We are a start-up building a lower-body walking exoskeleton for people with paraplegia. They want to stand up, walk indoors and on dry pavements, and sit down again, without a therapist holding them. Our first users are waiting in four clinics, and we plan 50 units a year. Each clinic can scan a wearer's legs.

The wearer keeps balance with forearm crutches (22 mm grip tube) and must not let go of them to command a step. He puts the device on while sitting in his wheelchair, and wears his own shoes. Many users cannot feel their legs, so nothing hard may press on them. If power fails while he stands, his knees must not give way.

A unit may cost us €15,000 to build, and we have no money for tooling that serves one wearer. We have a small machine shop, a sewing room and electronics assembly. The usual trade suppliers do casting, forging, moulding, sheet work, composites, printing, heat treatment and circuit boards.

| Need | Target or limit |
|---|---|
| Wearer | up to 91 kg |
| Thigh length, hip to knee | 380 to 440 mm |
| Width across the hips | 325 to 365 mm |
| Hip movement | 20° back, 110° forward |
| Hip torque, lasting | 49 N m |
| Knee bend | 0 to 105° |
| Knee support against bending | 50 N m |
| Mass with crutches | 14.8 kg |
| Rigid width, worn, any setting | 600 mm |
| Fitting a leg | no tools, 50 N at most |
| Walking time at 30 W | 4 h, pack changed without tools |

The designer's answer:

### What standing and stepping ask

The wearer's 893 N goes down through his own bones. The frame carries the moments that his muscles no longer do.

- **Swinging a leg.** His leg weighs about 15 kg and the device's leg about 4 kg, centred 0.4 m below the hip. Held 28° forward, that asks 19 × 9.81 × 0.4 × sin 28° = 35 N m. A 42° swing in 0.7 s peaks near 120°/s.
- **Standing up.** Trunk and back frame, 69 kg, lean 0.25 m ahead of the hips: 169 N m, or 85 N m a hip.
- **Rolling over the foot.** Full weight 120 mm ahead of the ankle gives 107 N m.

### Drive the hip, only hold the knee

Four driven joints would be the obvious layout. A second motor and gear of the hip's size weighs 0.95 kg, so two add 1.9 kg before housings, and they are the dearest bought parts. The knee needs no drive in walking: thrown forward by the thigh, a free shank swings by itself. It only has to refuse to bend in stance. Mass and cost both choose two motors and two brakes.

### A brake that needs power to let go

A disc brake with four faces at 25 mm radius and a friction of 0.3 needs 50 / (0.025 × 0.3 × 4) = 1.7 kN of clamping. A pawl holds only at its teeth. I take a wrap spring: flat wire 2.8 × 1.3 mm, wound 0.7 mm tight over two 44.3 mm drums, one on the thigh and one on the shank. Bending tightens it; stretching slips it at 0.31 N m. With 14.9 turns on the shank drum and a greased friction of 0.06, it holds 0.314 × e^(0.06 × 2π × 14.9) = 86 N m.

A collar opens the spring by its free end. That takes 13 N at the actuator's pin, plus up to 14 N from a return spring: 27 N of the 30 N available. When power fails, the return spring's 7 N or more beats the actuator's 4 N of back-driving force, and the knee locks. A hand lever frees it for sitting.

The spring pulls sideways with 2.1 kN at 50 N m, so a bronze bush between the drums takes most of that off the ball bearings. The straight knee lands on two buffers 56 mm apart, with 50 / 0.056 = 0.9 kN on each.

### A hip drive that stays thin

At the widest setting the drive starts 209 mm from the wearer's middle. An in-line motor and planetary gearbox about 120 mm long would make 658 mm overall. A flat frameless motor and a size 20 strain wave gear fit in 56.5 mm.

The motor gives 0.7 N m: × 100 × 0.7 = 49 N m lasting, against the gear's 52. Twice the current would give 98 N m; I count on a peak of 95, against the gear's 107. Its 2,100 rpm become 126°/s. The gear's crossed roller bearing carries the leg. A hardened pin in an arc slot stops the joint just over 2° beyond its range; at 43 mm radius it takes 95 / 0.043 = 2.2 kN.

### Legs that plug in from the wheelchair

Each leg hangs on a flat bar that pushes up into a socket under the hip. A ramp lifts a sprung peg, whose cone then wedges the bar without play. A guard keeps a chair from pressing the latch.

The bar is 24.9 × 5 mm. The leg's force acts 77 mm inboard of it, so each step twists it too. Through the cuff, 0.22 m below the hip, 49 N m become 49 / 0.22 = 223 N, which twist the bar with 223 × 0.077 = 17 N m. That gives 17,000 / (0.29 × 24.9 × 5²) = 94 MPa of shear, equal to 163 MPa reversed, and the slot's end raises that to an estimated 270. 7075 lasts at roughly 160. The bar is therefore 17-4PH stainless. Its slot sets the thigh length.

### Metal carries, nylon fits

Carbon braces would be lightest, but each wearer needs his own moulds. I print the shells in PA12 from the scan and give the load to metal. Two 7075 bars, 28 × 5 mm, run from knee to ankle: 50 N m on the outer one gives 50,000 / 653 mm³ = 77 MPa, and half the ankle's 107 N m gives 82 MPa.

A folded stirrup runs under the foot, inside the shoe, and ends at the ball so that the toes still bend. It is 5052, because 7075-T6 would crack at its 5 mm bend radius. Set screws fix each ankle within 5° either way; 42 mm above the pivot they carry 53.5 / 0.042 = 1.3 kN. Foam lines the backs of the cuffs and the hip plates, and the shin pads leave the crest free.

### Back frame, power and cables

Two swept 7075 arms join the hip drives to a block at the back, in three width settings. A 40 × 20 × 2 mm tube rises from the block. If it took both hips' peak, 190 N m, it would see 190,000 / 1,438 mm³ = 132 MPa, about half of 6061's yield.

The controller box is milled aluminium, because it also cools the drive boards. The pack above it has seven 5 Ah cells, 126 Wh, and slides off rearward once two thumb bolts are lifted. A button unit on the crutch grip commands steps by radio.

The motor sits on the pelvis side, so its harness never crosses the hip joint. Only a thin knee cable does, in a loose loop with a plug at the knee.

### Making fifty a year

No piece justifies a die. The pelvic block and the knees' housings and covers are milled, and the brace bars are laser-cut and drilled in jigs. Round metal parts are turned, with drums case-hardened and ground. Leg shells and the battery case are printed, straps are hot-cut. Pelvic arms, stirrups and thigh bars are the same for both sides. Motors, gears, actuators, buckles and crutches are bought.

### Assembly and service

Hip drives and knees are built as units. The frame is joined next, then box, battery and harness; the legs plug in last. The stator is bonded into a cup that slides out of the hip housing, which bares the gear's sixteen screws without breaking a bond.

### Check against the brief

- **Wearer 91 kg:** to be tested. The shank's bars see 82 MPa, against the 160 or so at which 7075 lasts; the stirrup is estimated at 115 MPa under its set screws, against a yield of 193. But every step repeats that, and 5052 lasts at roughly 117, so its fatigue life is to be worked out and the stirrup thickened if it falls short.
- **Thigh length:** met, 372 to 448 mm for the 380 to 440 asked. The shank is fixed at 420 mm, so other wearers need bars cut to length.
- **Hip width:** met in reach, with 317, 347 or 377 mm between pads. The 30 mm steps can leave up to 15 mm a side to pad out.
- **Hip movement and knee bend:** met; the hip stops just beyond 22° back and 112° forward, the knee at 0 and 105°.
- **Hip torque:** to be tested. The sum reaches 49 N m with nothing to spare, and rests on a gear efficiency of 0.7. Fatigue at the thigh bar's slot is to be tested too.
- **Knee support:** to be tested. A spring bore 0.2 mm too large cuts 86 to 61 N m, so every spring is gauged. Friction counts for more: at 0.05 instead of 0.06 it holds 34 N m, so grease and drum finish must be proved, or turns added.
- **Mass:** missed. I estimate 16.6 kg; metal bars and stirrups are the price of avoiding moulds. Will you accept the extra 1.8 kg?
- **Rigid width:** met, 539 mm of the 600 allowed, over the knees at the widest setting. The left knee cable loops farther out and can catch; the right one hangs behind the thigh, where he may sit on it. An elastic loop on the outer side of each thigh cuff must hold them in, with slack for a bent hip. Its place, and the cable's length on either side of it, are to be worked out over the hip's whole travel and every thigh length.
- **Fitting a leg:** about 40 N by estimate, no tools; to be tested.
- **Walking time:** to be tested when new, missed when aged. A new pack gives 126 / 30 = 4.2 h if it is emptied fully, which leaves 5 % for losses and ageing. Cells worn to 80 % give 126 × 0.8 / 30 = 3.4 h, so each unit comes with a second pack. The pack changes without tools.
- **Power loss:** the knees lock by spring; to be tested. The hips have no brake. The drives can short their windings only while logic power lasts; without it, just the gear's friction would slow the trunk as it sinks forward. A relay on each drive board, not in the model yet, must therefore close without power and short them. By its rating the motor loses 24 × 7 − 0.7 × 220 = 14 W at 0.7 N m, so under that torque it turns at 14 / 0.7 = 20 rad/s when shorted. The trunk's 85 N m a hip are 0.85 N m at the motor and make that 24 rad/s, or 14°/s at the hip. This speed is to be tested, and so is the jolt on the gear if the relay closes in mid-swing. At 120°/s the same sum gives 0.7 × 209 / 20 = 7.3 N m at the motor, or 730 N m at the hip, against the gear's peak of 107. The windings' inductance and the give of the leg lower this by an unknown amount, so how the relay can stop a swinging leg gently is still to be worked out.
- **Own shoes:** missed for close-fitting pairs, since stirrup, foot bed and insole stand 9 mm high, and foam in the heel cups will widen them. Can wearers bring roomier pairs?
- **Crutches:** to be tested. The button unit clamps on the 22 mm grip tube. Its step key lies 38 mm past the grip; whether a thumb reaches it under load is to be tested, and the unit moved closer if not.
- **Standing up and sitting down:** to be tested. The hips give 95 N m for a moment, against the 85 worked out above. But no motor straightens the knees: with level thighs the trunk's weight falls 0.42 − 0.25 = 0.17 m behind them, and his arms must overcome 69 × 9.81 × 0.17 = 115 N m. Nor does a freed knee brake him as he sits down. Whether crutches suffice is to be worked out; if not, the knees need drives.
- **Putting it on in a wheelchair:** missed in chairs fitted to the wearer, otherwise to be tested. Such a seat is about 50 mm wider than his hips, so 365 + 50 = 415 mm at most, but the hip drives are 471 mm wide even at the narrowest setting. Do the side guards come off, and do the drives then clear the wheels?
- **Nothing hard on the legs:** missed at the cuffs' sides, at the heels, under the thigh straps' buckles and where he may sit on the right knee cable, otherwise to be tested. Hips, shins, soles and the backs of the cuffs are padded, but the heel cups are bare nylon, and the cuffs' sides are bare nylon, metal bars and rivet heads; the thigh buckles have no pad behind them. Foam must cover these too, with cuffs and heel cups printed wider, and bars and stirrups widened to suit. How thick it must be, and what the added width does to the gap between the knees and to the fit in shoes, is to be worked out.
- **Dry use:** met. The knee is covered but not sealed. Walking there without a therapist is to be tested.
- **Cost:** not costed. Two motors, no moulds and bought crutches serve it, but quotes must be set against the €15,000 before release.

The release actuator's low back-driving force must still be agreed with a supplier. A hip runaway at full speed would dent the stop slot, and housing and gear then need inspection. This stays open: buffers at the slot's ends, or an independent speed limit near them, are to be worked out.

The model that follows shows one of the two packs, and lacks the foam, the cable loops and the relays. Next:

1. Work out the foam, the cable loops and a gentle closing of the relays in mid-swing, add them and test them; release waits for all three and for every sum and test named above.
2. Settle mass, shoes and chairs with you before release.

design.py (build123d, millimetres) builds the pieces and their assembly, and ends with product, the parts list, where each made piece names the folder of its shop programs. Its other words: bodies: what moves as one, the first standing still; joins: how the copies of a body hold; joints: a tree, each at 0 in the pose drawn; stops: copies that meet at the end of a range; couples: gears, screws, belts and cables; followers: pushed along until they touch; springs: their two ends; order: each copy with the way it comes from, and how far; show: about six seconds of the product at work; beside: lies by the product; carries: the load of its use; yearly: how many are made in a year; spec: the ratings, loads, sizes and flows of such a product; drives: what moves each axis; balances: it walks, flies, swims or balances; harnesses: wires and cables with their ends, holds and runs, cut to length. Part 1 of 5:

FILE: design.py
"""Walking exoskeleton: two driven hips, two wrap-spring knees on fitted braces, a back frame with controller and battery, two crutches."""
import math
from collections import defaultdict, namedtuple
from contextlib import contextmanager
from functools import cache

from build123d import *


# ---- Skeleton. The wearer faces +y; side 1 is his right, side -1 his left.
SIDES = {1: "right", -1: "left"}
HIP_HEIGHT, THIGH, SHANK = 921, 420, 420
ANKLE_LEAN = 3.5
HIP_POSE = -ANKLE_LEAN
HIP_RANGE, KNEE_RANGE, THIGH_TRAVEL = (-20, 110), 105, (-48, 28)
UP, DOWN = (0, 0, 1), (0, 0, -1)
PITCH = {2: 0.4, 3: 0.5, 4: 0.7, 5: 0.8, 6: 1}  # ISO metric coarse
CLEARANCE = {2: 2.4, 3: 3.4, 4: 4.5, 5: 5.5, 6: 6.6}
DRILL_POINT, LEAD_IN, BOARD_T, RIVET_HOLE, K_FACTOR = 118, 0.4, 1.6, 4.1, 0.43
H7, K5, DOWEL_PRESS = 0.01, 0.005, 0.02  # a bearing seat's oversize, a journal's oversize, a pressed dowel's interference

# ---- Hip drive: x forward, y up, z outward from the hip plate's outer face.
HIP_X, HIP_D, HIP_LENGTH, HIP_RATIO = 179, 100, 56, 100
HOUSING_LENGTH, WEB, SHIELD_D, SHIELD_T = 25, (17.5, 23.5), 88, 2.5
SPIGOT_D, SPIGOT_LENGTH, SHIELD_DOWEL_R, SHIELD_SCREWS, SHIELD_BOSS, SHIELD_HUB_D, WAVE_GAP = 34, 1.5, 38, [(-22, 0), (22, 0)], (52, 4.5), 29, 0.6
STATOR_D, STATOR_BORE, STACK, COIL_END, COILS, ROTOR_BORE = 85, 56, (6, 14), 2.8, 18, 46
REAR_BEARING, FRONT_BEARING, KNEE_BEARING = (12, 21, 5), (17, 26, 5), (10, 19, 5)  # 6801, 6803, 6800
SHAFT_END, ROD_D, ROD_BUSH_D, ROD_BUSH_Z, MAGNET, HIP_MAGNET_Z = 26.5, 4, 8.5, (5.5, 9.5), (6, 2.5), 0.7
SPLINE_D, SPLINE_END, GEAR_D, RACE, RACE_D, GEAR_END, GEAR_MOUTH = 70, 31, 90, (35, 47.5), 71, 52, 66  # hat-type strain wave unit, size 20
SPLINE_BOLTS, GEAR_BOLTS, PLATE_BOLTS, WAVE_BOLTS = (62, 16, 0), (84, 12, 15), (94, 12, 0), (11, 4, 0)  # circle, count, first angle
SEAL_D, SEAL_T, CAP_RIM, CAP_GROOVE, CAP_FLOOR, ROD_SEAT = 78, 5, (90, 53.5), (63.7, 49.3, 51.3), 50, 52
STOP_R, STOP_SLOT, STOP_FLOOR, STOP_SPARE = 43, 5.6, 21, 2
LEAD_ANGLE, LEAD_R, LEAD_SLOT, LEAD_CLAMP, CABLE_NIP = 135, 35, (13, 72), (76, 84, 8), 0.6  # way of the motor harness
LEAD_WINDOW = (-9, 9, 27.5, 40.3)  # in the end shield; the motor's plug passes it
ENCODER_D, ENCODER_SCREWS = 30, [(-12, 0), (12, 0)]
LINK_RING, LINK_STEM, LINK_SHOULDER, LINK_BLEND, LINK_END, LINK_W = (25.5, 51.7), (19.6, 36), -62, 8, -124, 44
LINK_STEP = -54
PLATE_T, PLATE_R, PLATE_HEAD = 8, 52, (-100, -60, 65, 139)
PLATE_ARM_SCREWS = [(x, y) for x in (-90, -72) for y in (79, 125)]
INNER_COVER_R, INNER_COVER_T, INNER_COVER_BOLTS, HIP_PAD_T = 41, 2.5, (56, 3, 75), 10

# ---- Leg coupling and thigh bar, in the hip drive's axes.
BAR_W, BAR_T, BAR_Z, BAR_TOP, BAR_LENGTH = 25, 5, 19.8, -72, 271
KEEPER_T, KEEPER_SCREWS = 3, [(x, y) for x in (-17, 17) for y in (-77, -96, -117)]
LATCH_W, LATCH_FLOOR, LATCH_PIVOT, LATCH_SWING = 12, 27.5, (32.2, -106), 9.5
LATCH_OUTLINE = [(28, -77, 1), (28, -101, 4), (28.6, -109, 3), (31.2, -114, 5), (31.2, -125, 5), (34.9, -167, 0), (38.5, -167, 1.5), (38, -125, 20), (39.5, -100, 20), (39.5, -77, 4)]
PEG_Y, PEG_TIP, PEG, PEG_TIP_D, PEG_TAPER, BAR_RAMP, MOUTH_RAMP, RAMP_ANGLE = -83, 21.8, (5, 14), 2.4, 20, 3.3, 1.5, 30
LATCH_SPRING_Y, LATCH_SPRING, LATCH_SPRING_D = -118.5, (26.2, 36.2), (8, 1.2)
GUARD_W, GUARD_H, GUARD_Y, GUARD_FOOT, GUARD_SCREWS = 19, 15, (-187, -130), (-171, 1.9), [(0, -175), (0, -183)]
THUMB_NOTCH, THUMB_FLOOR = (-172, -146), 4.5

# ---- Knee unit: x forward, y up, z outward from the housing's inner face.
KNEE_X, KNEE_R, KNEE_TOP, KNEE_TOP_W, STEM_W, POD_Y = 199, 36, 94, 56, 44, (133, 180)
KNEE_SPLIT, COVER_FACE, BOSS_R, BOSS_FACE, BOSS_RAMP, BOSS_STEP = 15.2, 26, 29, 39, (30, 78), (4, 2)
STEM_T, POD_HEIGHT, POD_WALL = 8, (19, 28), 1.8
KNEE_FLOOR, GUIDE_END = 1.5, 28.5
DRUM_D, DRUM_GAP, DRUM_END, DRUM_BOLTS, DRUM_FLOOR = 44.3, (24.4, 24.6), 34.5, (37.5, 8, 22.5), 6.4
KNEE_BEARING_Z, KNEE_END_FLOAT, KNEE_MAGNET_Z, KNEE_ENCODER_Z = (7, 17.5), 0.1, 24, 28.5
NOSE_D, DRUM_BUSH_D, DRUM_BUSH_LENGTH, ROOT_R = 29, 33, 5, 0.6
WRAP_WIRE, WRAP_COILS, WRAP_PITCH, WRAP_FREE_BORE, WRAP_START, WRAP_ROOM = (2.8, 1.3), 21, 1.35, 43.6, 4.25, 50.8  # wire: radial, axial
TANG_ANGLES, TANG_R, TANG, TANG_SLEEVE = (22, 56), 4.5, 3, (3.2, 5, 3)  # free tang, anchored tang
WIND_UP = 8  # degrees that the free tang may follow the shank under load
COLLAR_D, COLLAR_BORE, COLLAR_Z, COLLAR_STEP, LUG_R, LUG_W = 54, 50.5, 3.5, 12, 33.5, 17
FLAG_ANGLE, FLAG_R, FLAG_W, FLAG_TOP, FLAG_MAGNET = 127, 30.5, 7, 8, (3, 2)  # the collar's magnet
LOCK_SENSOR, LOCK_SENSOR_AT = (4.8, 20, 3), (-20, 21)  # its sizes, its tip
LEVER_ANGLE, LEVER_LENGTH, LEVER_W = 225, 76, 14
LEVER_SWING, DETENT_R, DETENT_BALL, DETENT_SEAT, DETENT_FLOOR, DETENT_SPRING_D = 30, 31.7, 5, 4, 2.6, (4.8, 0.8)
ACTUATOR_ANGLE, ACTUATOR_ARM, ROD_HOME, STROKE, ACTUATOR_Z, ROD_Z, PUSH_ROD_D, ROD_FLANGE = 11, 29, -10, 16, (9, 24), 16.5, 5.5, 3
ACTUATOR_BODY, ACTUATOR_EYE, ACTUATOR_LEAD, RETURN_SPRING_D = (6.5, 36.5, 28, 85.5), (2.5, 42), 70, (7.4, 0.7)  # outward and along its rod
KNEE_COVER_SCREWS, KNEE_DOWELS = [(-24, 88), (24, 88), (-26.5, 40), (-31.5, -6), (21, -25)], [(-28, 27), (27.5, -16.5)]
CLAMP_SCREWS, CLAMP_SIZE, CLAMP_SEAT = [(0, 110), (0, 126)], (44, 29, 6), 1.2
BRIDGE_T, BRIDGE_Y, BRIDGE_SCREWS = 10, (47, 83), [(x, y) for x in (-17, 17) for y in (54, 76)]
WIRE_GROOVE, SOCKET_AT, POD_SCREW_Y = (-16, 5), (-15, 17), (140, 172)
KNEE_BOARD, KNEE_BOARD_AT, KNEE_BOARD_SCREWS = (25, 42), (8, 156, 10), [(0, 15.5), (0, -15.5)]
UPRIGHT_W, UPRIGHT_T, UPRIGHT_GAP, UPRIGHT_HEAD, HEAD_FILLET, CRANK_R = 28, 5, 0.5, 48, 8, 30
CRANK_Z, OUTER_CRANK, INNER_CRANK, INNER_CRANK_Z = -38, 7, 14, (-130, -235)
UPPER_BAR_END, UPPER_FIXINGS, UPRIGHT_END, UPRIGHT_FIXINGS, LOWER_FIXINGS = 150, (94, 140), 270, (94, 140, 240), (-68, -110, -215, -325)
BUMPER_D, BUMPER_Y, BUMPER_PROUD, BUFFER_D, BUFFER_Y, BUFFER_PROUD = 5, -34, 0.4, 10, 28, 2  # pads of the bent and of the straight knee
LUG_H, LUG_Y, LUG_BORE, CHIN_R = 5.5, 19, 53, 8.5
HINGE_X, HINGE_W, HINGE_T, HINGE_HEAD, HINGE_GAP, HINGE_BORE = 57.5, 18, 4, 30, 0.5, 10
CHEEK_Y, CHEEK_RIVET_Y, SOCKET_FLARE = (46, 78), (54, 70), (6, 50)  # flare: width, length

# ---- Braces: x outward from the wearer's middle, y forward, z up from the knee. Rows: z, inner x, outer x, rear y, front y.
SHELL_WALL, SOCKET_WALL, FOOT_WALL, FOOT_FLOOR = 3.5, 3, 2.5, 2
INSERT = (4, 5, 6)  # heat-set insert: thread, diameter, length
THIGH_ROWS = [(76, 63, 186, -56, 67), (316, 60, 189, -59, 70)]
THIGH_BANDS = [(143, 167), (263, 287)]
THIGH_TRIM = [(-90, 131, 0), (-34, 131, 16), (-21, 85, 6), (21, 85, 6), (40, 150, 30), (40, 310, 18), (-90, 310, 0)]
CALF_ROWS = [(-430, 98, 212, -48, 48), (-395, 99, 211, -47, 47), (-350, 104, 206, -46, 48), (-265, 106, 207, -49, 52), (-130, 87, 209, -59, 63), (-38, 64, 198, -63, 71)]
CALF_BANDS = [(-158, -130), (-116, -100)]  # the band, and the flared rim
CALF_TRIM = [(-90, -108, 0), (-42, -108, 22), (-20, -49, 6), (20, -49, 6), (32, -110, 40), (27.5, -350, 60), (27.5, -423, 1), (-90, -423, 0)]
CALF_WINDOW = [(112, -440, 0), (198, -440, 0), (198, -395, 20), (188, -350, 60), (187, -264, 12), (125, -264, 12), (122, -350, 60), (112, -395, 20)]
RIB_ANGLES, RIB_FLARE = (66, 129), (26, 14)  # side ribs: degrees from the front; half width and depth of a bar's cover at its root
ANKLE_X, ANKLE_HALF, ANKLE_BULGE, ANKLE_SCREW_Z = 156, 53.5, [(-334, 55, 16), (-350, 64.5, 28), (-390, 64.5, 28), (-423, 61, 28)], -378  # bulge: z, reach from the ankle's middle, half length
ANKLE_HEIGHT, ANKLE_SETTING, ANKLE_SCREW = 82.5, 5, (6, 16)  # setting: degrees each way
PIVOT_D, PIVOT_HEAD, PIVOT_WASHER, SADDLE, SADDLE_Z, SADDLE_SCREW_Z = 10, 13, (6.4, 18, 1.6), (50, 50.5, 62.5), (-384, -353), -360.5  # saddle: width, inner and outer reach
STIRRUP_T, STIRRUP_R, STIRRUP_HALF, STIRRUP_Y, STIRRUP_SPLAY, STIRRUP_LEAN = 4, 5, 36, (-30, 140), 4, 15
EAR_W, EAR_TOE, TONGUE_W, TONGUE_TOP = 42, (78, -472), 20, -370
FOOT_OUTLINE = [(0, 196), (24, 182), (43, 142), (44, 100), (37, 50), (34, 0), (27, -40), (0, -57), (-27, -40), (-34, 0), (-34, 50), (-42, 105), (-45, 150), (-28, 188)]
FOOT_FLARE = [(0, -3, -3), (8, 2, 1), (25, 7.5, 4), (50, 13, 4), (75, 17, 2)]  # height, wider, longer
FOOT_TRIM = [(-80, -5, 0), (STIRRUP_Y[1], -5, 0), (STIRRUP_Y[1], 9, 0), (42, 40, 80), (-20, 52, 80), (-80, 52, 0)]
INSOLE_T, INSOLE_INSET = 3, 3
STRAP_W, STRAP_T, LINER_T = 38, 2, 4
STRAP_END, STRAP_SCREW_Z, STRAP_PLATE, STRAP_LOOP, STRAP_TAIL = -13, 9, (20, 36, 2), 6, 60
LEG_STRAPS = {"Upper thigh strap": (229, 61, 188, 78, 30), "Lower thigh strap": (178, 61, 188, 74, 30),
              "Upper calf strap": (-160, 84, 213, 68, 0), "Lower calf strap": (-290, 99, 213, 59, 0)}  # z, inner x, outer x, front y, y of the screws
SHIN_R, SHIN_WALL, SHIN_H, SHIN_WRAP, SHIN_PAD_T, SHIN_CREST, SHIN_EYE = 56, 2.5, 120, 48, 6, 8, 5  # half wrap and the crest's free half in degrees
BAR_PAD, BAR_PAD_Z, BAR_PAD_SQUEEZE = (20, 30, 6), 212, 0.2
LINERS = {"Thigh liner": (THIGH_ROWS, 145, 298, 110), "Calf liner": (CALF_ROWS, -225, -125, 80)}  # rows, from, to, degrees of wrap

# ---- Back frame: x to the right, y up, z rearward.
BACK_Y, PELVIS_HEIGHT, BLOCK = -156, 1023, (216, 90, 31)
ARM_H, ARM_T, ARM_PATH = 74, 10, [(42, -149, 0), (115, -149, 25), (184, -110, 14), (184, -62, 0)]
ARM_WINDOW = [(120, -4, 10), (134, -22, 11), (170, -22, 12), (170, 22, 12), (134, 22, 11), (120, 4, 10)]
ARM_SEAT, BLOCK_POCKET, ARM_SCREW_X, ARM_SCREW_Y, WIDTH_STEP, WIDTH_PIN_X = (36, 19), (35, 103, 72, 14), (78, 93), 22, 15, 102
WIDTH_SETTINGS = 3
SPINE, SPINE_WALL, SPINE_Y, SPINE_Z = (40, 20), 2, -145, (978, 1406)
SLIDER, SLIDER_Z, HEIGHT_STEP, HEIGHT_SCREW_Z, SPINE_SCREW_X = (35, 15), (1196, 1456), 20, 1314, 10
KEEP_SCREW_Z = 1284  # keeps the back's height while the battery's catch is off
FOOT_SCREW_Y, BELT_SCREW_Z, YOKE_SCREW_Z = (-28, 0, 28), (1090, 1135), (1416, 1440)
YOKE_T, YOKE_FOOT, YOKE_BEND, YOKE_ANGLE = 4, 1408, (54, 60), 40  # bend: length up to it, radius
YOKE_EDGE = [(20, 0), (20, 18), (28, 54), (55, 96), (91, 155, 5), (62, 170, 5), (22, 113, 8)]  # right half, laid flat
YOKE_WINDOW, YOKE_WINDOW_ANGLE = [(0, -27, 5), (27, 21, 3), (-27, 21, 3)], 26
PAD_T, PAD_FOOT, PAD_BEND_R, PAD_BINDING_W, PAD_BINDING_T = 4, 1314.6, 31, 5, 1
PAD_EDGE = [(26, 0), (35, 50), (46, 145), (60, 178), (72, 199.6), (99, 240), (58, 260), (18, 203)]
BAND_Z, BAND_W, BAND_T = 1443, 36, 1.5
BAND_PATH = [(-36.5, -135.8, 0), (-31, -135.8, 2.5), (-30, -158, 2.5), (30, -158, 2.5), (31, -135.8, 2.5), (36.5, -135.8, 0)]
BELT_Z, BELT_T, BELT_HALF, BELT_FRONT, BELT_R, BELT_GAP = (1069, 1160), 3, 196, 126, (74, 102), 45
BINDING_W, LINING_T, LUMBAR_PAD, ZIP, ZIP_SLIDER_X = 16, 5, (210, 110, 10), (6, 1.5), 116
SHOULDER_X, SHOULDER_W, SHOULDER_T, SHOULDER_TOP, SHOULDER_BUCKLE_Z = 72, 40, 4, 1550, 1270
CLIP_AT, CLIP_EYE, CLIP_TILT = (66, 27), (-8, 3.7), {1: 92, -1: 80}
BUCKLE_HALF, BUCKLE_BAR = 26, 17

# ---- Controller box and battery: x to the right, y up, z rearward from the back frame.
BOX_HEIGHT, BOX, BOX_WALL, BOX_BOSS = 1036, (196, 106, 34), 3, 6
LID_H, LID_EDGE, LID_FLAT, LID_WALL, LID_TAB = 15, 3, 76, 2.2, (38, 26, 8)
LID_SCREWS, BOX_SCREWS = [(x, y) for x in (-92, 92) for y in (-47, 47)], [(x, y) for x in (-28, 28) for y in (-14, 28)]
BUTTON_AT = (85, -24)
MAIN_BOARD, MAIN_BOARD_Y, MAIN_LEAD_Y, MAIN_BOARD_SCREWS = (80, 82), -4, 12, [(x, y) for x in (-35, 35) for y in (-34, 36)]
DRIVE_BOARD, DRIVE_BOARD_X, DRIVE_BOARD_SCREWS = (50, 82), 67, [(x, y) for x in (-18, 18) for y in (-33, 33)]
RADIO_Y, RADIO_SOCKET, AERIAL, AERIAL_FEED, AERIAL_Y = -30, (-6, -4.5, 3.2), (35, 9, 0.2), (5, 3, 2), -26
THERMAL_PAD, THERMAL_PAD_Y = (40, 14), -16
GROMMET_Y, GROMMET_SIZE, MOTOR_EXIT, KNEE_EXIT, EXIT_Z = 20, (28, 16), (14, 8), (28, 5), 26  # exits: y, diameter
POWER_AT, SOUND_HOLES = (-20, 24), [(x, z) for x in (16, 20, 24) for z in (14, 18)]  # in the box's underside
DOCK, BLADE_X, BLADE_H = (20, 12), 4, 7.5
BATTERY_W, BATTERY_H, BATTERY_SHOULDER, BATTERY_NECK, BATTERY_T, BATTERY_SPLIT, BATTERY_WALL = 92, 204, 190, 21, 44, 34, 2.2
BATTERY_SCREWS, SPINE_RIBS = [(s * x, y) for s in SIDES for x, y in ((31, 7), (39.5, 183))], (10, 170)
BOLT_X, BOLT_SLOT, BOLT_TRAVEL = 40, (5, 4, 17.5), 3.5  # slot: width, from, to
BOLT, BOLT_NOSE, BOLT_SPRING, BOLT_SPRING_D = (7, 4.6), 2.5, 13, (4, 0.5)
CELL_D, CELL_LENGTH, CELL_PITCH, CELLS, CELL_Y, CELL_Z = 21.5, 70, 22.5, 7, 37, 15  # 21700 cells
HOLDER_X, HOLDER_T, HOLDER_Y, HOLDER_TOP, LINK_T, LINK_R, LINK_TAB = 24, 8, (22, 186), 28, 0.3, 0.5, 4.5
PACK_BOARD, PACK_BOARD_SCREWS = (69, 147), [(x, y * CELL_PITCH) for x in (-HOLDER_X, HOLDER_X) for y in (-1.5, 1.5)]
PACK_LEAD_X, PACK_LEAD_Y = 3.9, -54
CATCH_W, CATCH_H, CATCH_T = 35, 29, 27
CATCH_TONGUE, CATCH_TONGUE_Z, CATCH_SLOT = (20, 3.5), (12, 18), 1.6

# ---- Forearm crutches: z along the leg, x along the grip.
CRUTCH_LENGTH, FOREARM, FOREARM_ANGLE, CRUTCH_COLLARS, CUFF_R, GRIP = 905, 240, 17, (420, 560), 45, (14, 120, 135)
CRUTCH_POSE = {-1: ((-306, 285), (-267, 92), (0.22, 1)), 1: ((374, 161), (313, 262), (-0.28, 1))}
REMOTE, REMOTE_AT, REMOTE_BOARD, REMOTE_BOARD_Z = (46, 36, 19), (159, 0, -6), (41, 31), 9
REMOTE_SCREWS, REMOTE_KEYS = [(-16, 11.5), (16, -11.5)], [(-12, -7), (-1, -7), (-7, 5)]  # keys: back, next, stop
REMOTE_LAMPS, LIGHT_PIPE = [(6 + 3.8 * k, -2.5) for k in range(4)], (2, 7)


# ======== Shapes that many pieces share ========
Holes = namedtuple("Holes", "kind d at way depth through sink seat")


def polar(r, angle):
    return r * math.cos(math.radians(angle)), r * math.sin(math.radians(angle))


def swung(point, angle):
    return tuple(Vector(point).rotate(Axis.Z, angle))[:2]


def bolt_circle(d, count, first):
    return [polar(d / 2, first + 360 * k / count) for k in range(count)]


def holes(kind, d, spots, z0, z1, through=True, sink=0, seat=None):
    """Holes along z from z0 to z1: drilled, flat-bottomed, tapped or reamed. sink: countersink diameter; seat: counterbore diameter and depth."""
    return Holes(kind, d, [(x, y, z0) for x, y in spots], UP if z1 > z0 else DOWN, abs(z1 - z0), through, sink, seat)


def cross_holes(kind, d, mouths, way, depth, through=True, sink=0):
    return Holes(kind, d, [tuple(m) for m in mouths], tuple(way), depth, through, sink, None)


def countersunk(size, spots, z0, z1):
    """Clearance holes for ISO 10642 heads."""
    return holes("drill", CLEARANCE[size], spots, z0, z1, sink=2.24 * size)


def spot_face(h):
    """Room for the heads over a set of holes."""
    return cross_holes("flat", 2 * h.d, h.at, -Vector(h.way), 6)


def pilot(h):
    """Diameter and full-diameter depth of the drill that goes first."""
    d = {"tap": h.d - PITCH.get(h.d, 0), "ream": round(h.d - 0.2, 1)}.get(h.kind, h.d)
    return d, h.depth + (0 if h.through else {"tap": 2 * PITCH.get(h.d, 0), "ream": 0.6}.get(h.kind, 0))


def drill(*sets):
    """Cuts sets of holes into the piece that is being built."""
    for h in sets:
        r, (core, deep) = h.d / 2, pilot(h)
        mouth = [(h.sink / 2, 0), (r, h.sink / 2 - r)] if h.sink else [(h.seat[0] / 2, 0), (h.seat[0] / 2, h.seat[1]), (r, h.seat[1])] if h.seat else [(r, 0)]
        rest = [(core / 2, h.depth), (core / 2, deep)] if deep > h.depth else []
        point = 0 if h.through or h.kind == "flat" else core / 2 / math.tan(math.radians(DRILL_POINT / 2))
        cutter = Solid.revolve(Plane.XZ * outline([(0, 0), *mouth, (r, h.depth), *rest, (0, deep + point)]), 360, Axis.Z)
        with Locations(*[Plane(at, z_dir=h.way) for at in h.at]):
            add(cutter, mode=Mode.SUBTRACT)


def corner(before, at, after):
    """Start, middle and end of the arc that rounds a corner (x, y, radius), and the angle turned to the left."""
    a, p, b = (Vector(q[0], q[1]) for q in (before, at, after))
    u, v, r = (p - a).normalized(), (b - p).normalized(), at[2] if len(at) > 2 else 0
    turn = math.atan2(u.cross(v).Z, u.dot(v))
    if not r:
        return p, p, p, turn
    run = r * math.tan(abs(turn) / 2)
    return p - u * run, p + (v - u).normalized() * (r / math.cos(turn / 2) - r), p + v * run, turn


def outline(points):
    """A face from corners (x, y) or (x, y, radius)."""
    if sum(a[0] * b[1] - a[1] * b[0] for a, b in zip(points, points[1:] + points[:1])) < 0:
        points = points[::-1]
    arcs = [corner(points[k - 1], p, points[(k + 1) % len(points)]) for k, p in enumerate(points)]
    edges = []
    for (a, m, b, _), following in zip(arcs, arcs[1:] + arcs[:1]):
        if (a - b).length > 1e-6:
            edges.append(Edge.make_three_point_arc(a, m, b))
        if (b - following[0]).length > 1e-6:
            edges.append(Edge.make_line(b, following[0]))
    return Face(Wire(edges))


def oblong(x0, x1, y0, y1, r=0):
    return outline([(x0, y0, r), (x1, y0, r), (x1, y1, r), (x0, y1, r)])


def centred(w, h, r=0):
    return oblong(-w / 2, w / 2, -h / 2, h / 2, r)


def quartered(quarter):
    """A face that is symmetric about both axes, from the corners of its first quadrant."""
    half = quarter + [(-x, y, r) for x, y, r in quarter[::-1]]
    return outline(half + [(-x, -y, r) for x, y, r in half])


def disc(d, x=0, y=0):
    return Pos(x, y) * Face(Wire.make_circle(d / 2))


def belted(*circles):
    """The face inside a belt laid anticlockwise round circles (x, y, radius)."""
    normals = [math.degrees(math.atan2(b[1] - a[1], b[0] - a[0]) - math.acos((a[2] - b[2]) / math.dist(a[:2], b[:2]))) for a, b in zip(circles, circles[1:] + circles[:1])]
    on = lambda c, angle: Vector(c[:2]) + Vector(polar(c[2], angle))
    edges = []
    for k, c in enumerate(circles):
        start, end = normals[k - 1], normals[k]
        edges += [Edge.make_three_point_arc(on(c, start), on(c, start + (end - start) % 360 / 2), on(c, end)), Edge.make_line(on(c, end), on(circles[(k + 1) % len(circles)], end))]
    return Face(Wire(edges))


def headed(d, w, length, r):
    """A bar that hangs from a round head, with a fillet r on each side."""
    face = (disc(d) + oblong(-w / 2, w / 2, -length, 0)).face()
    return face.fillet_2d(r, [face.vertices().sort_by_distance((s * w / 2, -d / 2))[0] for s in SIDES]) if r else face


def strip(path, t):
    """The edge view of a strip of thickness t, bent along a centre line of corners (x, y, radius)."""
    points = [Vector(p[:2]) for p in path]
    normals = [Vector(0, 0, 1).cross((b - a).normalized()) for a, b in zip(points, points[1:])]

    def flank(off):
        out = [tuple(points[0] + normals[0] * off)[:2]]
        for k in range(1, len(path) - 1):
            turn = corner(*path[k - 1:k + 2])[3]
            p = points[k] + (normals[k - 1] + normals[k]).normalized() * (off / math.cos(turn / 2))
            out.append((p.X, p.Y, path[k][2] - math.copysign(1, turn) * off))
        return out + [tuple(points[-1] + normals[-1] * off)[:2]]
    return outline(flank(t / 2) + flank(-t / 2)[::-1])


def layer(face, z0, z1, mode=Mode.ADD, plane=Plane.XY):
    """Extrudes a face between two heights over a plane."""
    extrude(plane.offset(z0) * face, z1 - z0, dir=plane.z_dir, mode=mode)


def pocket(face, z0, z1, plane=Plane.XY):
    layer(face, z0, z1, Mode.SUBTRACT, plane)


def steps(z, *lands, bore=False, edge=LEAD_IN):
    """A turned contour (r, z) from z through lands (diameter, end), with a chamfer on each edge that stands out."""
    points, out = [], -1 if bore else 1
    for k, (d, end) in enumerate(lands):
        for at, way, other in ((z, 1, k - 1), (end, -1, k + 1)):
            rise = (d - lands[other][0]) * out / 2 if 0 <= other < len(lands) else 9
            c = min(edge, rise / 2) if rise > 0 and d else 0
            points += [(d / 2 - out * c, at), (d / 2, at + way * c)][::way] if c else [(d / 2, at)]
        z = end
    return points


def rooted(contour, d, z):
    """Rounds one inside corner of a turned contour."""
    return [(*p, ROOT_R) if p == (d / 2, z) else p for p in contour]


def spin(outside, inside=None, plane=Plane.XY):
    """Revolves an outer and an inner contour about the plane's z."""
    inside = inside or [(0, outside[0][1]), (0, outside[-1][1])]
    points = outside + [p for p in inside[::-1] if p not in outside]
    revolve(plane * (Plane.XZ * outline(points)), Axis(plane.origin, plane.z_dir))


def handed(side):
    """Mirrors the piece that is being built for the left side."""
    if side < 0:
        mirror(about=Plane.YZ, mode=Mode.REPLACE)


@cache
def ring(bore, d, length):
    with BuildPart() as p:
        layer(disc(d), 0, length)
        pocket(disc(bore), 0, length)
    return p.part


def coil(size, length):
    d, wire = size
    return ring(d - 2 * wire, d, length)


def sector(r, start, end, corner_r=0):
    """A slice of a disc between two angles."""
    face = (disc(2 * r) & outline([(0, 0), *(polar(2 * r, start + (end - start) * k / 2) for k in range(3))])).face()
    return face.fillet_2d(corner_r, [face.vertices().sort_by_distance(polar(r, angle))[0] for angle in (start, end)]) if corner_r else face


def webbing(path, t, w):
    with BuildPart() as p:
        layer(strip(path, t), -w / 2, w / 2)
    return p.part


def allowance(t, r, angle):
    return math.radians(angle) * (r + K_FACTOR * t)


def fold_places(t, r, bends):
    """Where the flat lies before its first bend and after each."""
    found = [Location()]
    for axes, angle in bends:
        found.append(found[-1] * axes * Pos(0, 0, t + r) * Rot(0, -angle, 0) * Pos(-allowance(t, r, angle), 0, -t - r) * axes.inverse())
    return found


def fold(blank, t, r, bends):
    """Folds a sheet. A bend (axes, angle) begins along its axes' y, and lifts what lies toward their +x."""
    stages, far = fold_places(t, r, bends), 500
    for (axes, angle), place in zip(bends, stages):
        width = allowance(t, r, angle)
        layer(blank & axes * oblong(-far, 0, -far, far), 0, t, plane=Plane(place))
        hinge = Axis((0, 0, t + r), (0, -1, 0)).located(place * axes)
        spans = [sorted(v.Y for v in (axes.inverse() * blank & Edge.make_line((width * k / 4, -far), (width * k / 4, far))).vertices()) for k in range(5)]
        sections = [place * axes * (Plane.YZ * oblong(span[0], span[-1], 0, t)) for span in spans]
        if abs(sections[0].area - sections[-1].area) < 0.01:
            revolve(sections[0], hinge, angle)
        else:
            loft([section.rotate(hinge, angle * k / 4) for k, section in enumerate(sections)])
        blank = blank & axes * oblong(width, far, -far, far)
    layer(blank, 0, t, plane=Plane(stages[-1]))


def flat(face, t, *sets):
    with BuildPart() as p:
        layer(face, 0, t)
        drill(*sets)
    return p.part


def turned(contours, *sets):
    with BuildPart() as p:
        spin(*contours)
        drill(*sets)
    return p.part


# ======== Hip drive ========
MOTOR_HOUSING = (steps(0, (HIP_D, HOUSING_LENGTH)),
                 steps(0, (SHIELD_D, STACK[1] + 0.2), (STATOR_D - 3, WEB[0]), (FRONT_BEARING[1] + 2 * H7, WEB[0] + FRONT_BEARING[2]), (23.5, WEB[1]), (SPLINE_D + 0.03, HOUSING_LENGTH), bore=True, edge=0.3))
MID_RANGE = sum(HIP_RANGE) / 2
MOTOR_HOUSING_HOLES = (holes("tap", 3, [swung(at, -MID_RANGE) for at in bolt_circle(*PLATE_BOLTS)], 0, 9, through=False), countersunk(3, bolt_circle(*SPLINE_BOLTS), *WEB))


def make_motor_housing():
    """Holds the end shield's cup and the circular spline; the arc slot in its rim stops the hip just beyond its range."""
    sweep_angle = HIP_RANGE[1] - HIP_RANGE[0] + 2 * STOP_SPARE
    with BuildPart() as p:
        spin(*MOTOR_HOUSING)
        with BuildSketch(Plane.XY.offset(STOP_FLOOR)):
            SlotArc(Edge.make_circle(STOP_R, start_angle=270 - sweep_angle / 2, end_angle=270 + sweep_angle / 2), STOP_SLOT)
        extrude(amount=HOUSING_LENGTH, mode=Mode.SUBTRACT)
        drill(*MOTOR_HOUSING_HOLES)
    return p.part


REAR_SEAT_END = SHIELD_T + REAR_BEARING[2]
END_SHIELD = (steps(-SPIGOT_LENGTH, (SPIGOT_D - 0.06, 0), (SHIELD_D - 0.06, STACK[1])),
              steps(-SPIGOT_LENGTH, (17, SHIELD_T - WAVE_GAP), (REAR_BEARING[1] + H7, REAR_SEAT_END), (STATOR_D + 0.06, STACK[1]), bore=True))
END_SHIELD_HOLES = (holes("tap", 2, ENCODER_SCREWS, -SPIGOT_LENGTH, 2.6, through=False),
                    holes("drill", 3.1, [(0, -SHIELD_DOWEL_R)], 0, SHIELD_T), holes("tap", 3, SHIELD_SCREWS, 0, SHIELD_BOSS[1]))
SHIELD_RECESSES = (STATOR_D + 0.06, SHIELD_HUB_D, STACK[0]), (STATOR_D - 3, SHIELD_HUB_D, SHIELD_BOSS[1]), (STATOR_D - 3, SHIELD_BOSS[0], SHIELD_T)  # outer and inner diameter, floor


def make_end_shield():
    """A cup with the stator bonded in, screwed to the hip plate. It slides out of the housing, and so bares the reducer's screws.
    The rotor's rear bearing floats in it, on a wave washer; the front one, bonded into the housing, locates the rotor."""
    with BuildPart() as p:
        spin(*END_SHIELD)
        for outer, inner, floor in SHIELD_RECESSES:
            pocket(disc(outer) - disc(inner), floor, REAR_SEAT_END)
        pocket(oblong(*LEAD_WINDOW, 3.2), 0, SHIELD_T)
        drill(*END_SHIELD_HOLES)
    return p.part


def make_wave_washer():
    return ring(17, REAR_BEARING[1] - 0.4, WAVE_GAP + 0.2)


ROTOR_SHAFT = (steps(SHIELD_T, (REAR_BEARING[0] + K5, REAR_SEAT_END), (14.5, 8.5), (ROTOR_BORE - 0.05, STACK[1]), (49, 15.2), (19.5, WEB[0]), (FRONT_BEARING[0] + K5, SHAFT_END), edge=0.3),
               steps(SHIELD_T, (ROD_BUSH_D, ROD_BUSH_Z[1]), (4.6, SHAFT_END), bore=True, edge=0))
ROTOR_SHAFT_HOLES = (holes("tap", 3, bolt_circle(*WAVE_BOLTS), SHAFT_END, SHAFT_END - 6, through=False), holes("drill", 10, bolt_circle(32, 6, 0), 15.2, 8.5))


def make_rotor_shaft():
    return turned(ROTOR_SHAFT, *ROTOR_SHAFT_HOLES)


def make_stator():
    with BuildPart() as p:
        spin(steps(STACK[0], (STATOR_D, STACK[1])), steps(STACK[0], (STATOR_BORE, STACK[1]), bore=True, edge=0))
        with BuildSketch(Plane.XY.offset(STACK[0] - COIL_END)):
            with PolarLocations(LEAD_R, COILS, 90):
                RectangleRounded(10.5, 9.5, 2)
        extrude(amount=STACK[1] - STACK[0] + 2 * COIL_END)
    return p.part


def make_rotor():
    return turned((steps(STACK[0], (STATOR_BORE - 1, STACK[1])), steps(STACK[0], (ROTOR_BORE, STACK[1]), bore=True)))


def make_circular_spline():
    return turned((steps(WEB[1], (SPLINE_D, SPLINE_END)), steps(WEB[1], (52.2, SPLINE_END), bore=True)), holes("drill", 3.4, bolt_circle(*SPLINE_BOLTS), WEB[1], SPLINE_END))


def roller_track(d):
    """The vee of the crossed rollers between the two rings."""
    middle = sum(RACE) / 2
    return [(d / 2, middle - 3), (d / 2 + 3, middle), (d / 2, middle + 3)]


INNER_RACE_HOLES = holes("tap", 3, bolt_circle(*SPLINE_BOLTS), SPLINE_END, SPLINE_END + 8, through=False)


def make_output_bearing_inner_ring():
    outside = [(SPLINE_D / 2, SPLINE_END), (SPLINE_D / 2, RACE[0] + 1), *roller_track(RACE_D), (RACE_D / 2, RACE[1] - 1)]
    return turned((outside, [(27, SPLINE_END), (27, RACE[1] - 1)]), INNER_RACE_HOLES)


def make_output_bearing_outer_ring():
    bore = RACE_D + 0.1
    return turned((steps(RACE[0], (GEAR_D, RACE[1])), [(bore / 2, RACE[0]), *roller_track(bore), (bore / 2, RACE[1])]), holes("drill", 3.4, bolt_circle(*GEAR_BOLTS), *RACE))


def make_flexspline():
    contours = steps(WEB[1] + 0.5, (52, RACE[1]), (GEAR_D, GEAR_END), edge=0), steps(WEB[1] + 0.5, (50.8, RACE[1] + 0.5), (GEAR_MOUTH, GEAR_END), bore=True, edge=0)
    return turned(contours, holes("drill", 3.4, bolt_circle(*GEAR_BOLTS), RACE[1], GEAR_END))


WAVE_HOLES = holes("drill", 3.4, bolt_circle(*WAVE_BOLTS), SHAFT_END + 5, SHAFT_END)


def make_wave_generator():
    return turned((steps(SHAFT_END - 2, (50.7, SHAFT_END + 5)), steps(SHAFT_END - 2, (FRONT_BEARING[0] + 0.03, SHAFT_END), (4.8, SHAFT_END + 5), bore=True, edge=0.2)), WAVE_HOLES)


def make_lip_seal():
    return turned(([(SEAL_D / 2, 0), (SEAL_D / 2, SEAL_T), (SEAL_D / 2 - 1, SEAL_T), (SEAL_D / 2 - 1, 1.2), (SPLINE_D / 2 + 1.6, 1.2), (SPLINE_D / 2 + 1, 4.4)],
                   [(SPLINE_D / 2 + 0.7, 0), (SPLINE_D / 2, 3), (SPLINE_D / 2, 4.4)]))


CAP_FACE = HIP_LENGTH + 0.5
HIP_CAP = (steps(RACE[1] + 0.8, (GEAR_MOUTH - 0.08, GEAR_END), CAP_RIM, (GEAR_MOUTH, CAP_FACE)), steps(RACE[1] + 0.8, (59, CAP_FLOOR), (0, CAP_FACE), bore=True))
HIP_CAP_HOLES = (holes("tap", 3, [(0, 0)], ROD_SEAT, CAP_FACE), holes("flat", ROD_D, [(0, 0)], CAP_FLOOR, ROD_SEAT, through=False),
                 holes("drill", 3.1, bolt_circle(*GEAR_BOLTS), CAP_RIM[1], GEAR_END))


def make_hip_cap():
    """Shuts the gear, and turns the encoder rod with the thigh: the twelve output screws pass through its flange."""
    d, z0, z1 = CAP_GROOVE
    with BuildPart() as p:
        spin(*HIP_CAP)
        revolve(Plane.XZ * oblong(d / 2, GEAR_MOUTH / 2, z0, z1), Axis.Z, mode=Mode.SUBTRACT)
        drill(*HIP_CAP_HOLES)
    return p.part


HIP_RING = (steps(GEAR_END, (HIP_D, HIP_LENGTH), edge=1), steps(GEAR_END, (CAP_RIM[0] + 0.4, CAP_RIM[1]), (GEAR_MOUTH + 0.4, HIP_LENGTH), bore=True))
HIP_RING_HOLES = (countersunk(3, bolt_circle(*GEAR_BOLTS), HIP_LENGTH, GEAR_END),)


def make_hip_ring():
    return turned(HIP_RING, *HIP_RING_HOLES)


ROD_LANDS, ROD_RELIEF = ((7.8, 5), (ROD_D - 0.03, ROD_SEAT), (3, HIP_LENGTH + 0.3)), (2.3, ROD_SEAT, ROD_SEAT + 1.5)
ENCODER_ROD = (steps(HIP_MAGNET_Z + 1, *ROD_LANDS, edge=0), steps(HIP_MAGNET_Z + 1, (MAGNET[0] + 0.05, HIP_MAGNET_Z + MAGNET[1]), (0, HIP_LENGTH + 0.3), bore=True, edge=0))
ENCODER_ROD_HOLES = (holes("drill", 1.2, bolt_circle(4, 2, 0), HIP_MAGNET_Z + MAGNET[1], HIP_MAGNET_Z + MAGNET[1] + 1, through=False),)


def make_encoder_rod():
    """A pin driver screws it down on its shoulder in the cap's pilot."""
    return relieved_screw(ENCODER_ROD, *ENCODER_ROD_HOLES, relief=ROD_RELIEF)


ROD_BUSH = (steps(ROD_BUSH_Z[0], (ROD_BUSH_D + 0.1, ROD_BUSH_Z[1])), steps(ROD_BUSH_Z[0], (ROD_D + 0.2, ROD_BUSH_Z[1]), bore=True, edge=0))


def make_rod_bush():
    """Pressed into the rotor shaft, it closes to 0.13 of play, and keeps the encoder's magnet within 0.1 of the axis."""
    return turned(ROD_BUSH)


HIP_LINK_HOLES = (holes("tap", 3, bolt_circle(*GEAR_BOLTS), LINK_RING[0], RACE[0]),
                  holes("ream", 5 - DOWEL_PRESS, [(0, -STOP_R)], LINK_RING[0], LINK_RING[0] + 6.2, through=False),
                  holes("tap", 3, KEEPER_SCREWS, LINK_STEM[0], LINK_STEM[0] + 8, through=False),
                  holes("drill", 7.5, [(0, PEG_Y + 0.5)], LATCH_FLOOR, BAR_Z + BAR_T + 0.1),
                  holes("flat", LATCH_SPRING_D[0] + 0.5, [(0, LATCH_SPRING_Y)], LATCH_FLOOR, LATCH_SPRING[0], through=False),
                  cross_holes("ream", 4 - DOWEL_PRESS, [(LINK_W / 2, LATCH_PIVOT[1], LATCH_PIVOT[0])], (-1, 0, 0), LINK_W))


def ramp_run(depth):
    return depth / math.tan(math.radians(RAMP_ANGLE))


def make_hip_link():
    """The output ring round the gear, with the stem whose socket takes the thigh bar."""
    half = LINK_W / 2
    with BuildPart() as p:
        layer(disc(HIP_D), LINK_STEM[0], LINK_RING[1])
        layer(outline([polar(HIP_D / 2, 210), (-half, -62, 30), (-half, LINK_END, 3), (half, LINK_END, 3), (half, -62, 30), polar(HIP_D / 2, 330)]), LINK_STEM[0], LINK_RING[1])
        pocket(oblong(-HIP_D, HIP_D, LINK_STEP, HIP_D), LINK_STEM[0], LINK_RING[0])
        pocket(outline([(LINK_SHOULDER, HIP_LENGTH), (LINK_SHOULDER, LINK_STEM[1], LINK_BLEND), (LINK_END, LINK_STEM[1]), (LINK_END, HIP_LENGTH)]), -HIP_D, HIP_D, Plane.YZ)
        pocket(disc(GEAR_D + 0.04), RACE[0], LINK_RING[1])
        pocket(disc(SEAL_D), RACE[0] - SEAL_T, RACE[0])
        pocket(disc(SPLINE_D + 2), *LINK_RING)
        socket = [(BAR_W / 2 + MOUTH_RAMP, LINK_END, 0), (BAR_W / 2, LINK_END + ramp_run(MOUTH_RAMP), 0), (BAR_W / 2, BAR_TOP, 3.2)]
        pocket(outline(socket + [(-x, y, r) for x, y, r in socket[::-1]]), LINK_STEM[0], BAR_Z + BAR_T + 0.1)
        pocket(oblong(-LATCH_W / 2 - 0.2, LATCH_W / 2 + 0.2, LINK_END - 10, BAR_TOP - 1, 3.2), LATCH_FLOOR, LINK_STEM[1])
        drill(*HIP_LINK_HOLES)
    return p.part


SOCKET_PLATE_HOLES = (countersunk(3, KEEPER_SCREWS, 0, KEEPER_T),)


def make_socket_plate():
    with BuildPart() as p:
        layer(oblong(-LINK_W / 2, LINK_W / 2, LINK_END, BAR_TOP + 3, 3), 0, KEEPER_T)
        pocket(outline([(LINK_END, KEEPER_T), (LINK_END, KEEPER_T - MOUTH_RAMP), (LINK_END + ramp_run(MOUTH_RAMP), KEEPER_T)]), -LINK_W, LINK_W, Plane.YZ)
        drill(*SOCKET_PLATE_HOLES)
    return p.part


LATCH_HOLES = (holes("ream", 4.05, [LATCH_PIVOT], LATCH_W / 2, -LATCH_W / 2),
               cross_holes("ream", PEG[0], [(LATCH_OUTLINE[0][0], PEG_Y, 0)], (1, 0, 0), PEG_TIP + PEG[1] - LATCH_OUTLINE[0][0], through=False),
               cross_holes("flat", LATCH_SPRING_D[0] + 0.5, [(LATCH_OUTLINE[3][0], LATCH_SPRING_Y, 0)], (1, 0, 0), LATCH_SPRING[1] - LATCH_OUTLINE[3][0], through=False))


def make_latch():
    """A rocker: 19 N on its tail, in the guard's notch, lift the peg out of the thigh bar."""
    with BuildPart() as p:
        layer(outline(LATCH_OUTLINE), -LATCH_W / 2, LATCH_W / 2)
        drill(*LATCH_HOLES)
    return p.part


def make_latch_spring():
    return coil(LATCH_SPRING_D, LATCH_SPRING[1] - LATCH_SPRING[0])


PEG_SLOPE, PEG_SEAT_R = math.tan(math.radians(PEG_TAPER)), (PEG[0] + 0.025) / 2

LATCH_PEG = ([(PEG_TIP_D / 2, 0), (PEG_SEAT_R, (PEG_SEAT_R - PEG_TIP_D / 2) / PEG_SLOPE), *steps(0, (2 * PEG_SEAT_R, PEG[1]))[2:]], None)


def make_latch_peg():
    """Its cone wedges the bar against the socket's end, without play; the flank lies 4 degrees off the arc round the pivot, and locks itself."""
    return turned(LATCH_PEG)


GUARD_HOLES = (countersunk(3, GUARD_SCREWS, GUARD_FOOT[1], 0),)


def make_latch_guard():
    """Two cheeks on the thigh bar that stand higher than the latch's tail, so that a chair cannot press it.
    A thumb lies in their notch, 26 wide, whose floor is 1.3 lower than the tail's tip when the peg has left the bar."""
    slot = LATCH_W / 2 + 0.5
    with BuildPart() as p:
        layer(oblong(-GUARD_W / 2, GUARD_W / 2, *GUARD_Y, 2), 0, GUARD_H)
        pocket(oblong(-slot, slot, *GUARD_Y), GUARD_FOOT[1], GUARD_H)
        pocket(oblong(-slot, slot, GUARD_FOOT[0], GUARD_Y[1] + 10, 4.2), 0, GUARD_H)
        pocket(oblong(-GUARD_W, GUARD_W, *THUMB_NOTCH), THUMB_FLOOR, GUARD_H)
        drill(*GUARD_HOLES)
    return p.part


PEG_HOLE_Y = PEG_Y + PEG_TIP_D / 2 + (BAR_Z + BAR_T - PEG_TIP) * PEG_SLOPE - PEG[0] / 2
THIGH_BAR_HOLES = (holes("ream", PEG[0], [(0, PEG_HOLE_Y)], BAR_T, 0), holes("tap", 3, GUARD_SCREWS, BAR_T, 0))


def make_thigh_bar():
    """Plugs into the hip link, where its ramp lifts the peg with a push of 40 N; the long slot sets the thigh's length."""
    half = BAR_W / 2 - 0.05
    low, high = CLAMP_SCREWS[0][1] - THIGH - THIGH_TRAVEL[1], CLAMP_SCREWS[1][1] - THIGH - THIGH_TRAVEL[0]
    with BuildPart() as p:
        layer(oblong(-half, half, BAR_TOP - BAR_LENGTH, BAR_TOP, 4), 0, BAR_T)
        with BuildSketch():
            SlotCenterPoint((0, (low + high) / 2), (0, high - 0.25), CLEARANCE[5])
        extrude(amount=BAR_T, mode=Mode.SUBTRACT)
        pocket(outline([(BAR_TOP, BAR_T), (BAR_TOP, BAR_T - BAR_RAMP), (BAR_TOP - ramp_run(BAR_RAMP), BAR_T)]), -BAR_W, BAR_W, Plane.YZ)
        drill(*THIGH_BAR_HOLES)
    return p.part


HIP_PLATE_HOLES = (countersunk(3, bolt_circle(*PLATE_BOLTS), -PLATE_T, 0), countersunk(6, PLATE_ARM_SCREWS, -PLATE_T, 0), holes("tap", 3, bolt_circle(*INNER_COVER_BOLTS), -PLATE_T, 0),
                   holes("ream", 3 - DOWEL_PRESS / 2, [polar(-SHIELD_DOWEL_R, LEAD_ANGLE)], -PLATE_T, 0), countersunk(3, [swung(at, LEAD_ANGLE - 90) for at in SHIELD_SCREWS], -PLATE_T, 0))


def make_hip_plate(side=1):
    x0, x1, y0, y1 = PLATE_HEAD
    with BuildPart() as p:
        layer(belted((0, 0, PLATE_R), (x1 - 12, y1 - 12, 12), (x0 + 4, y1 - 4, 4), (x0 + 12, y0, 12)), -PLATE_T, 0)
        pocket(disc(SPIGOT_D), -PLATE_T, 0)
        pocket(Rot(0, 0, LEAD_ANGLE) * oblong(0, LEAD_SLOT[1], -LEAD_SLOT[0] / 2, LEAD_SLOT[0] / 2, 6), -PLATE_T, 0)
        drill(*HIP_PLATE_HOLES)
        handed(side)
    return p.part


INNER_COVER_HOLES = countersunk(3, [swung(at, 90 - LEAD_ANGLE) for at in bolt_circle(*INNER_COVER_BOLTS)], -INNER_COVER_T, 0)


def make_hip_inner_cover():
    """Covers encoder and motor leads; its nose clamps the harness to the hip plate."""
    start, end, d = LEAD_CLAMP
    half = LEAD_SLOT[0] / 2
    with BuildPart() as p:
        layer(belted((0, 0, INNER_COVER_R), (8, end - 4, 4), (-8, end - 4, 4)), -INNER_COVER_T, 0)
        layer(outline([(14, -1), (36, -d - 3, 20), (end, -d - 3, 2), (end, -1)]), -half - 2, half + 2, plane=Plane.YZ)
        pocket(outline([(16, 1), (37, -d - 1, 18), (start, -d - 1), (start, 1)]), -half, half, Plane.YZ)
        pocket(centred(d - CABLE_NIP, 2 * (d - CABLE_NIP), d / 2 - CABLE_NIP), -end - 1, -start + 1, Plane.XZ)
        drill(INNER_COVER_HOLES)
    return p.part


def make_hip_pad():
    """Keeps plate and cover off the hip bone; it stands higher than the cover's nose, which lies in its slot."""
    half, end = LEAD_SLOT[0] / 2 + 2.3, LEAD_CLAMP[1]
    return flat((belted((0, 0, PLATE_R), (18, end - 14, 8), (-18, end - 14, 8)) - oblong(-half, half, 15, end, 2)).face(), HIP_PAD_T)


ENCODER_BOARD_HOLES = holes("drill", 2.2, ENCODER_SCREWS, BOARD_T, 0)


def make_encoder_board():
    return flat(disc(ENCODER_D), BOARD_T, ENCODER_BOARD_HOLES)


# ======== Knee unit ========
PIN_ANGLE = ACTUATOR_ANGLE + math.degrees(math.atan(ROD_HOME / ACTUATOR_ARM))
RELEASE_ANGLE = ACTUATOR_ANGLE + math.degrees(math.atan((ROD_HOME + STROKE) / ACTUATOR_ARM)) - PIN_ANGLE
WRAP_R, WRAP_TURNS = (DRUM_D + WRAP_WIRE[0]) / 2, WRAP_COILS + (TANG_ANGLES[1] - TANG_ANGLES[0]) / 360
TANG_TIP = WRAP_R + TANG_R + TANG
BUMPER_AT = swung((-(UPRIGHT_W + BUMPER_D) / 2, BUMPER_Y), -KNEE_RANGE)
BUFFERS = [(s * (UPRIGHT_W + BUFFER_D) / 2, -s * BUFFER_Y) for s in SIDES]
KNEE_BOARD_POSTS = [(KNEE_BOARD_AT[0] + x, KNEE_BOARD_AT[1] + y) for x, y in KNEE_BOARD_SCREWS]
BAR_SEAT = HIP_X + BAR_Z + BAR_T - KNEE_X
KNEE_HOUSING_HOLES = (holes("tap", 3, KNEE_COVER_SCREWS, KNEE_SPLIT, KNEE_SPLIT - 6.5, through=False),
                      holes("ream", 3 - DOWEL_PRESS / 2, KNEE_DOWELS, KNEE_SPLIT, KNEE_SPLIT - 5, through=False),
                      holes("drill", CLEARANCE[5], CLAMP_SCREWS, KNEE_SPLIT, BAR_SEAT),
                      holes("tap", 3, [swung(ACTUATOR_EYE, ACTUATOR_ANGLE)], ACTUATOR_Z[0], BAR_SEAT),
                      holes("tap", 2, KNEE_BOARD_POSTS, KNEE_BOARD_AT[2], BAR_SEAT),
                      holes("tap", 4, BRIDGE_SCREWS, 0, 6, through=False),
                      holes("flat", BUMPER_D + 0.1, [BUMPER_AT], -LUG_H, 0, through=False),
                      holes("flat", BUFFER_D + 0.1, BUFFERS, -LUG_H, 0, through=False),
                      holes("flat", 10, CLAMP_SCREWS, KNEE_SPLIT, KNEE_SPLIT - CLAMP_SEAT, through=False),
                      *[cross_holes("tap", 3, [(s * STEM_W / 2, y, STEM_T / 2) for y in POD_SCREW_Y], (-s, 0, 0), 5.5, through=False) for s in SIDES])


def knee_outline():
    return belted((0, 0, KNEE_R), (*BUFFERS[0], CHIN_R), (0, 0, KNEE_R), (KNEE_TOP_W / 2 - 4, KNEE_TOP - 4, 4), (4 - KNEE_TOP_W / 2, KNEE_TOP - 4, 4))


def actuator_room(z0, z1, rod_z):
    """Pockets for the actuator's body and eye, and for its rod with the return spring."""
    (x0, x1, y0, y1), (x, y), room = ACTUATOR_BODY, ACTUATOR_EYE, RETURN_SPRING_D[0] / 2 + 0.3
    turn = Rot(0, 0, ACTUATOR_ANGLE)
    pocket(turn * oblong(x0 - 0.2, x1 + 0.2, y0 - 0.2, y1 + 0.2, 2.2), z0, z1)
    pocket(turn * oblong(x - 4, x0 + 6, y - 4, y + 4, 3.5), z0, z1)
    pocket(turn * oblong(ACTUATOR_ARM - 12, ACTUATOR_ARM + room, ROD_HOME - 3.5, y0 + 5, 4), *rod_z)


def make_knee_housing(side=1):
    """The thigh link: it holds lever, collar and actuator, and guides the thigh bar in its stem.
    The straight knee lands on two buffers that lie opposite each other: 50 N m are a couple of 0.9 kN on them, which leaves the bearings unloaded."""
    x, w = WIRE_GROOVE
    face, far = UPRIGHT_W / 2 + BUFFER_PROUD, 2 * KNEE_R
    bent_shank = Rot(0, 0, -KNEE_RANGE) * oblong(-UPRIGHT_W / 2 - BUMPER_PROUD, far, -far, 0)
    bent_horn = Rot(0, 0, -KNEE_RANGE) * oblong(-far, UPRIGHT_W / 2 + 0.7, 0, far)
    with BuildPart() as p:
        layer(oblong(face, far, -far, 0) - bent_horn, -LUG_H, 0)
        layer(oblong(-far, -face, LUG_Y, BUFFER_Y + CHIN_R + 2, 2) - bent_shank, -LUG_H, 0)
        layer(knee_outline(), -LUG_H, 0, Mode.INTERSECT)
        pocket(disc(LUG_BORE), -LUG_H, 0)
        layer(knee_outline(), 0, KNEE_SPLIT)
        stem = [(KNEE_TOP_W / 2 - 4, KNEE_TOP - 4, 0), (KNEE_TOP_W / 2 - 4, KNEE_TOP, 0), (STEM_W / 2, KNEE_TOP, 2), (STEM_W / 2, POD_Y[0], 0)]
        layer(outline(stem + [(-u, v, r) for u, v, r in stem[::-1]]), 0, KNEE_SPLIT)
        layer(oblong(-STEM_W / 2, STEM_W / 2, 0, POD_Y[1]), 0, STEM_T)
        for at in KNEE_BOARD_POSTS:
            layer(disc(5, *at), STEM_T, KNEE_BOARD_AT[2])
        pocket(disc(DRUM_D + 0.7), 0, KNEE_FLOOR)
        pocket(disc(COLLAR_D + 0.2), KNEE_FLOOR, KNEE_SPLIT)
        gate = [swung((u, way * (LEVER_W / 2 + more)), angle) for way, angle in ((-1, LEVER_ANGLE), (1, LEVER_ANGLE + LEVER_SWING)) for u, more in ((50, 0.05), (28.5, 0.05), (20, 5))[::way]]
        pocket(outline(gate), KNEE_FLOOR, KNEE_SPLIT)
        pocket(sector(LUG_R - 2.6, LEVER_ANGLE, LEVER_ANGLE + RELEASE_ANGLE + 26, 2.2), COLLAR_Z - 0.1, KNEE_SPLIT)
        pocket(sector(LUG_R + 0.3, PIN_ANGLE, PIN_ANGLE + RELEASE_ANGLE + 44, 2.2), COLLAR_Z - 0.1, KNEE_SPLIT)
        pocket(sector(LUG_R + 0.3, FLAG_ANGLE - 12, FLAG_ANGLE + RELEASE_ANGLE + 13, 2.2), COLLAR_Z - 0.1, KNEE_SPLIT)
        pocket(oblong(LOCK_SENSOR_AT[0] - w / 2, LOCK_SENSOR_AT[0] + w / 2, LOCK_SENSOR_AT[1], 68, 2.2), ACTUATOR_Z[0], KNEE_SPLIT)
        actuator_room(ACTUATOR_Z[0], KNEE_SPLIT, (ACTUATOR_Z[0] - 1, KNEE_SPLIT))
        pocket(oblong(LOCK_SENSOR_AT[0] - w / 2, 0, 58, 78, 3), ACTUATOR_Z[0], KNEE_SPLIT)
        pocket(oblong(x - w / 2, x + w / 2, 62, POD_Y[0] + 5), ACTUATOR_Z[0], KNEE_SPLIT)
        pocket(oblong(-BAR_W / 2, BAR_W / 2, GUIDE_END, POD_Y[1] + 5, 3.2), 0, BAR_SEAT)
        drill(*KNEE_HOUSING_HOLES)
        handed(side)
    return p.part


KNEE_COVER_HOLES = (holes("drill", CLEARANCE[3], KNEE_COVER_SCREWS, COVER_FACE, KNEE_SPLIT), holes("drill", 3.2, bolt_circle(*DRUM_BOLTS), BOSS_FACE, DRUM_END),
                    holes("ream", 3.03, KNEE_DOWELS, KNEE_SPLIT, KNEE_SPLIT + 3.5, through=False),
                    holes("flat", DETENT_SEAT, [polar(DETENT_R, LEVER_ANGLE + swing) for swing in (0, LEVER_SWING)], KNEE_SPLIT, KNEE_SPLIT + 1.5, through=False))
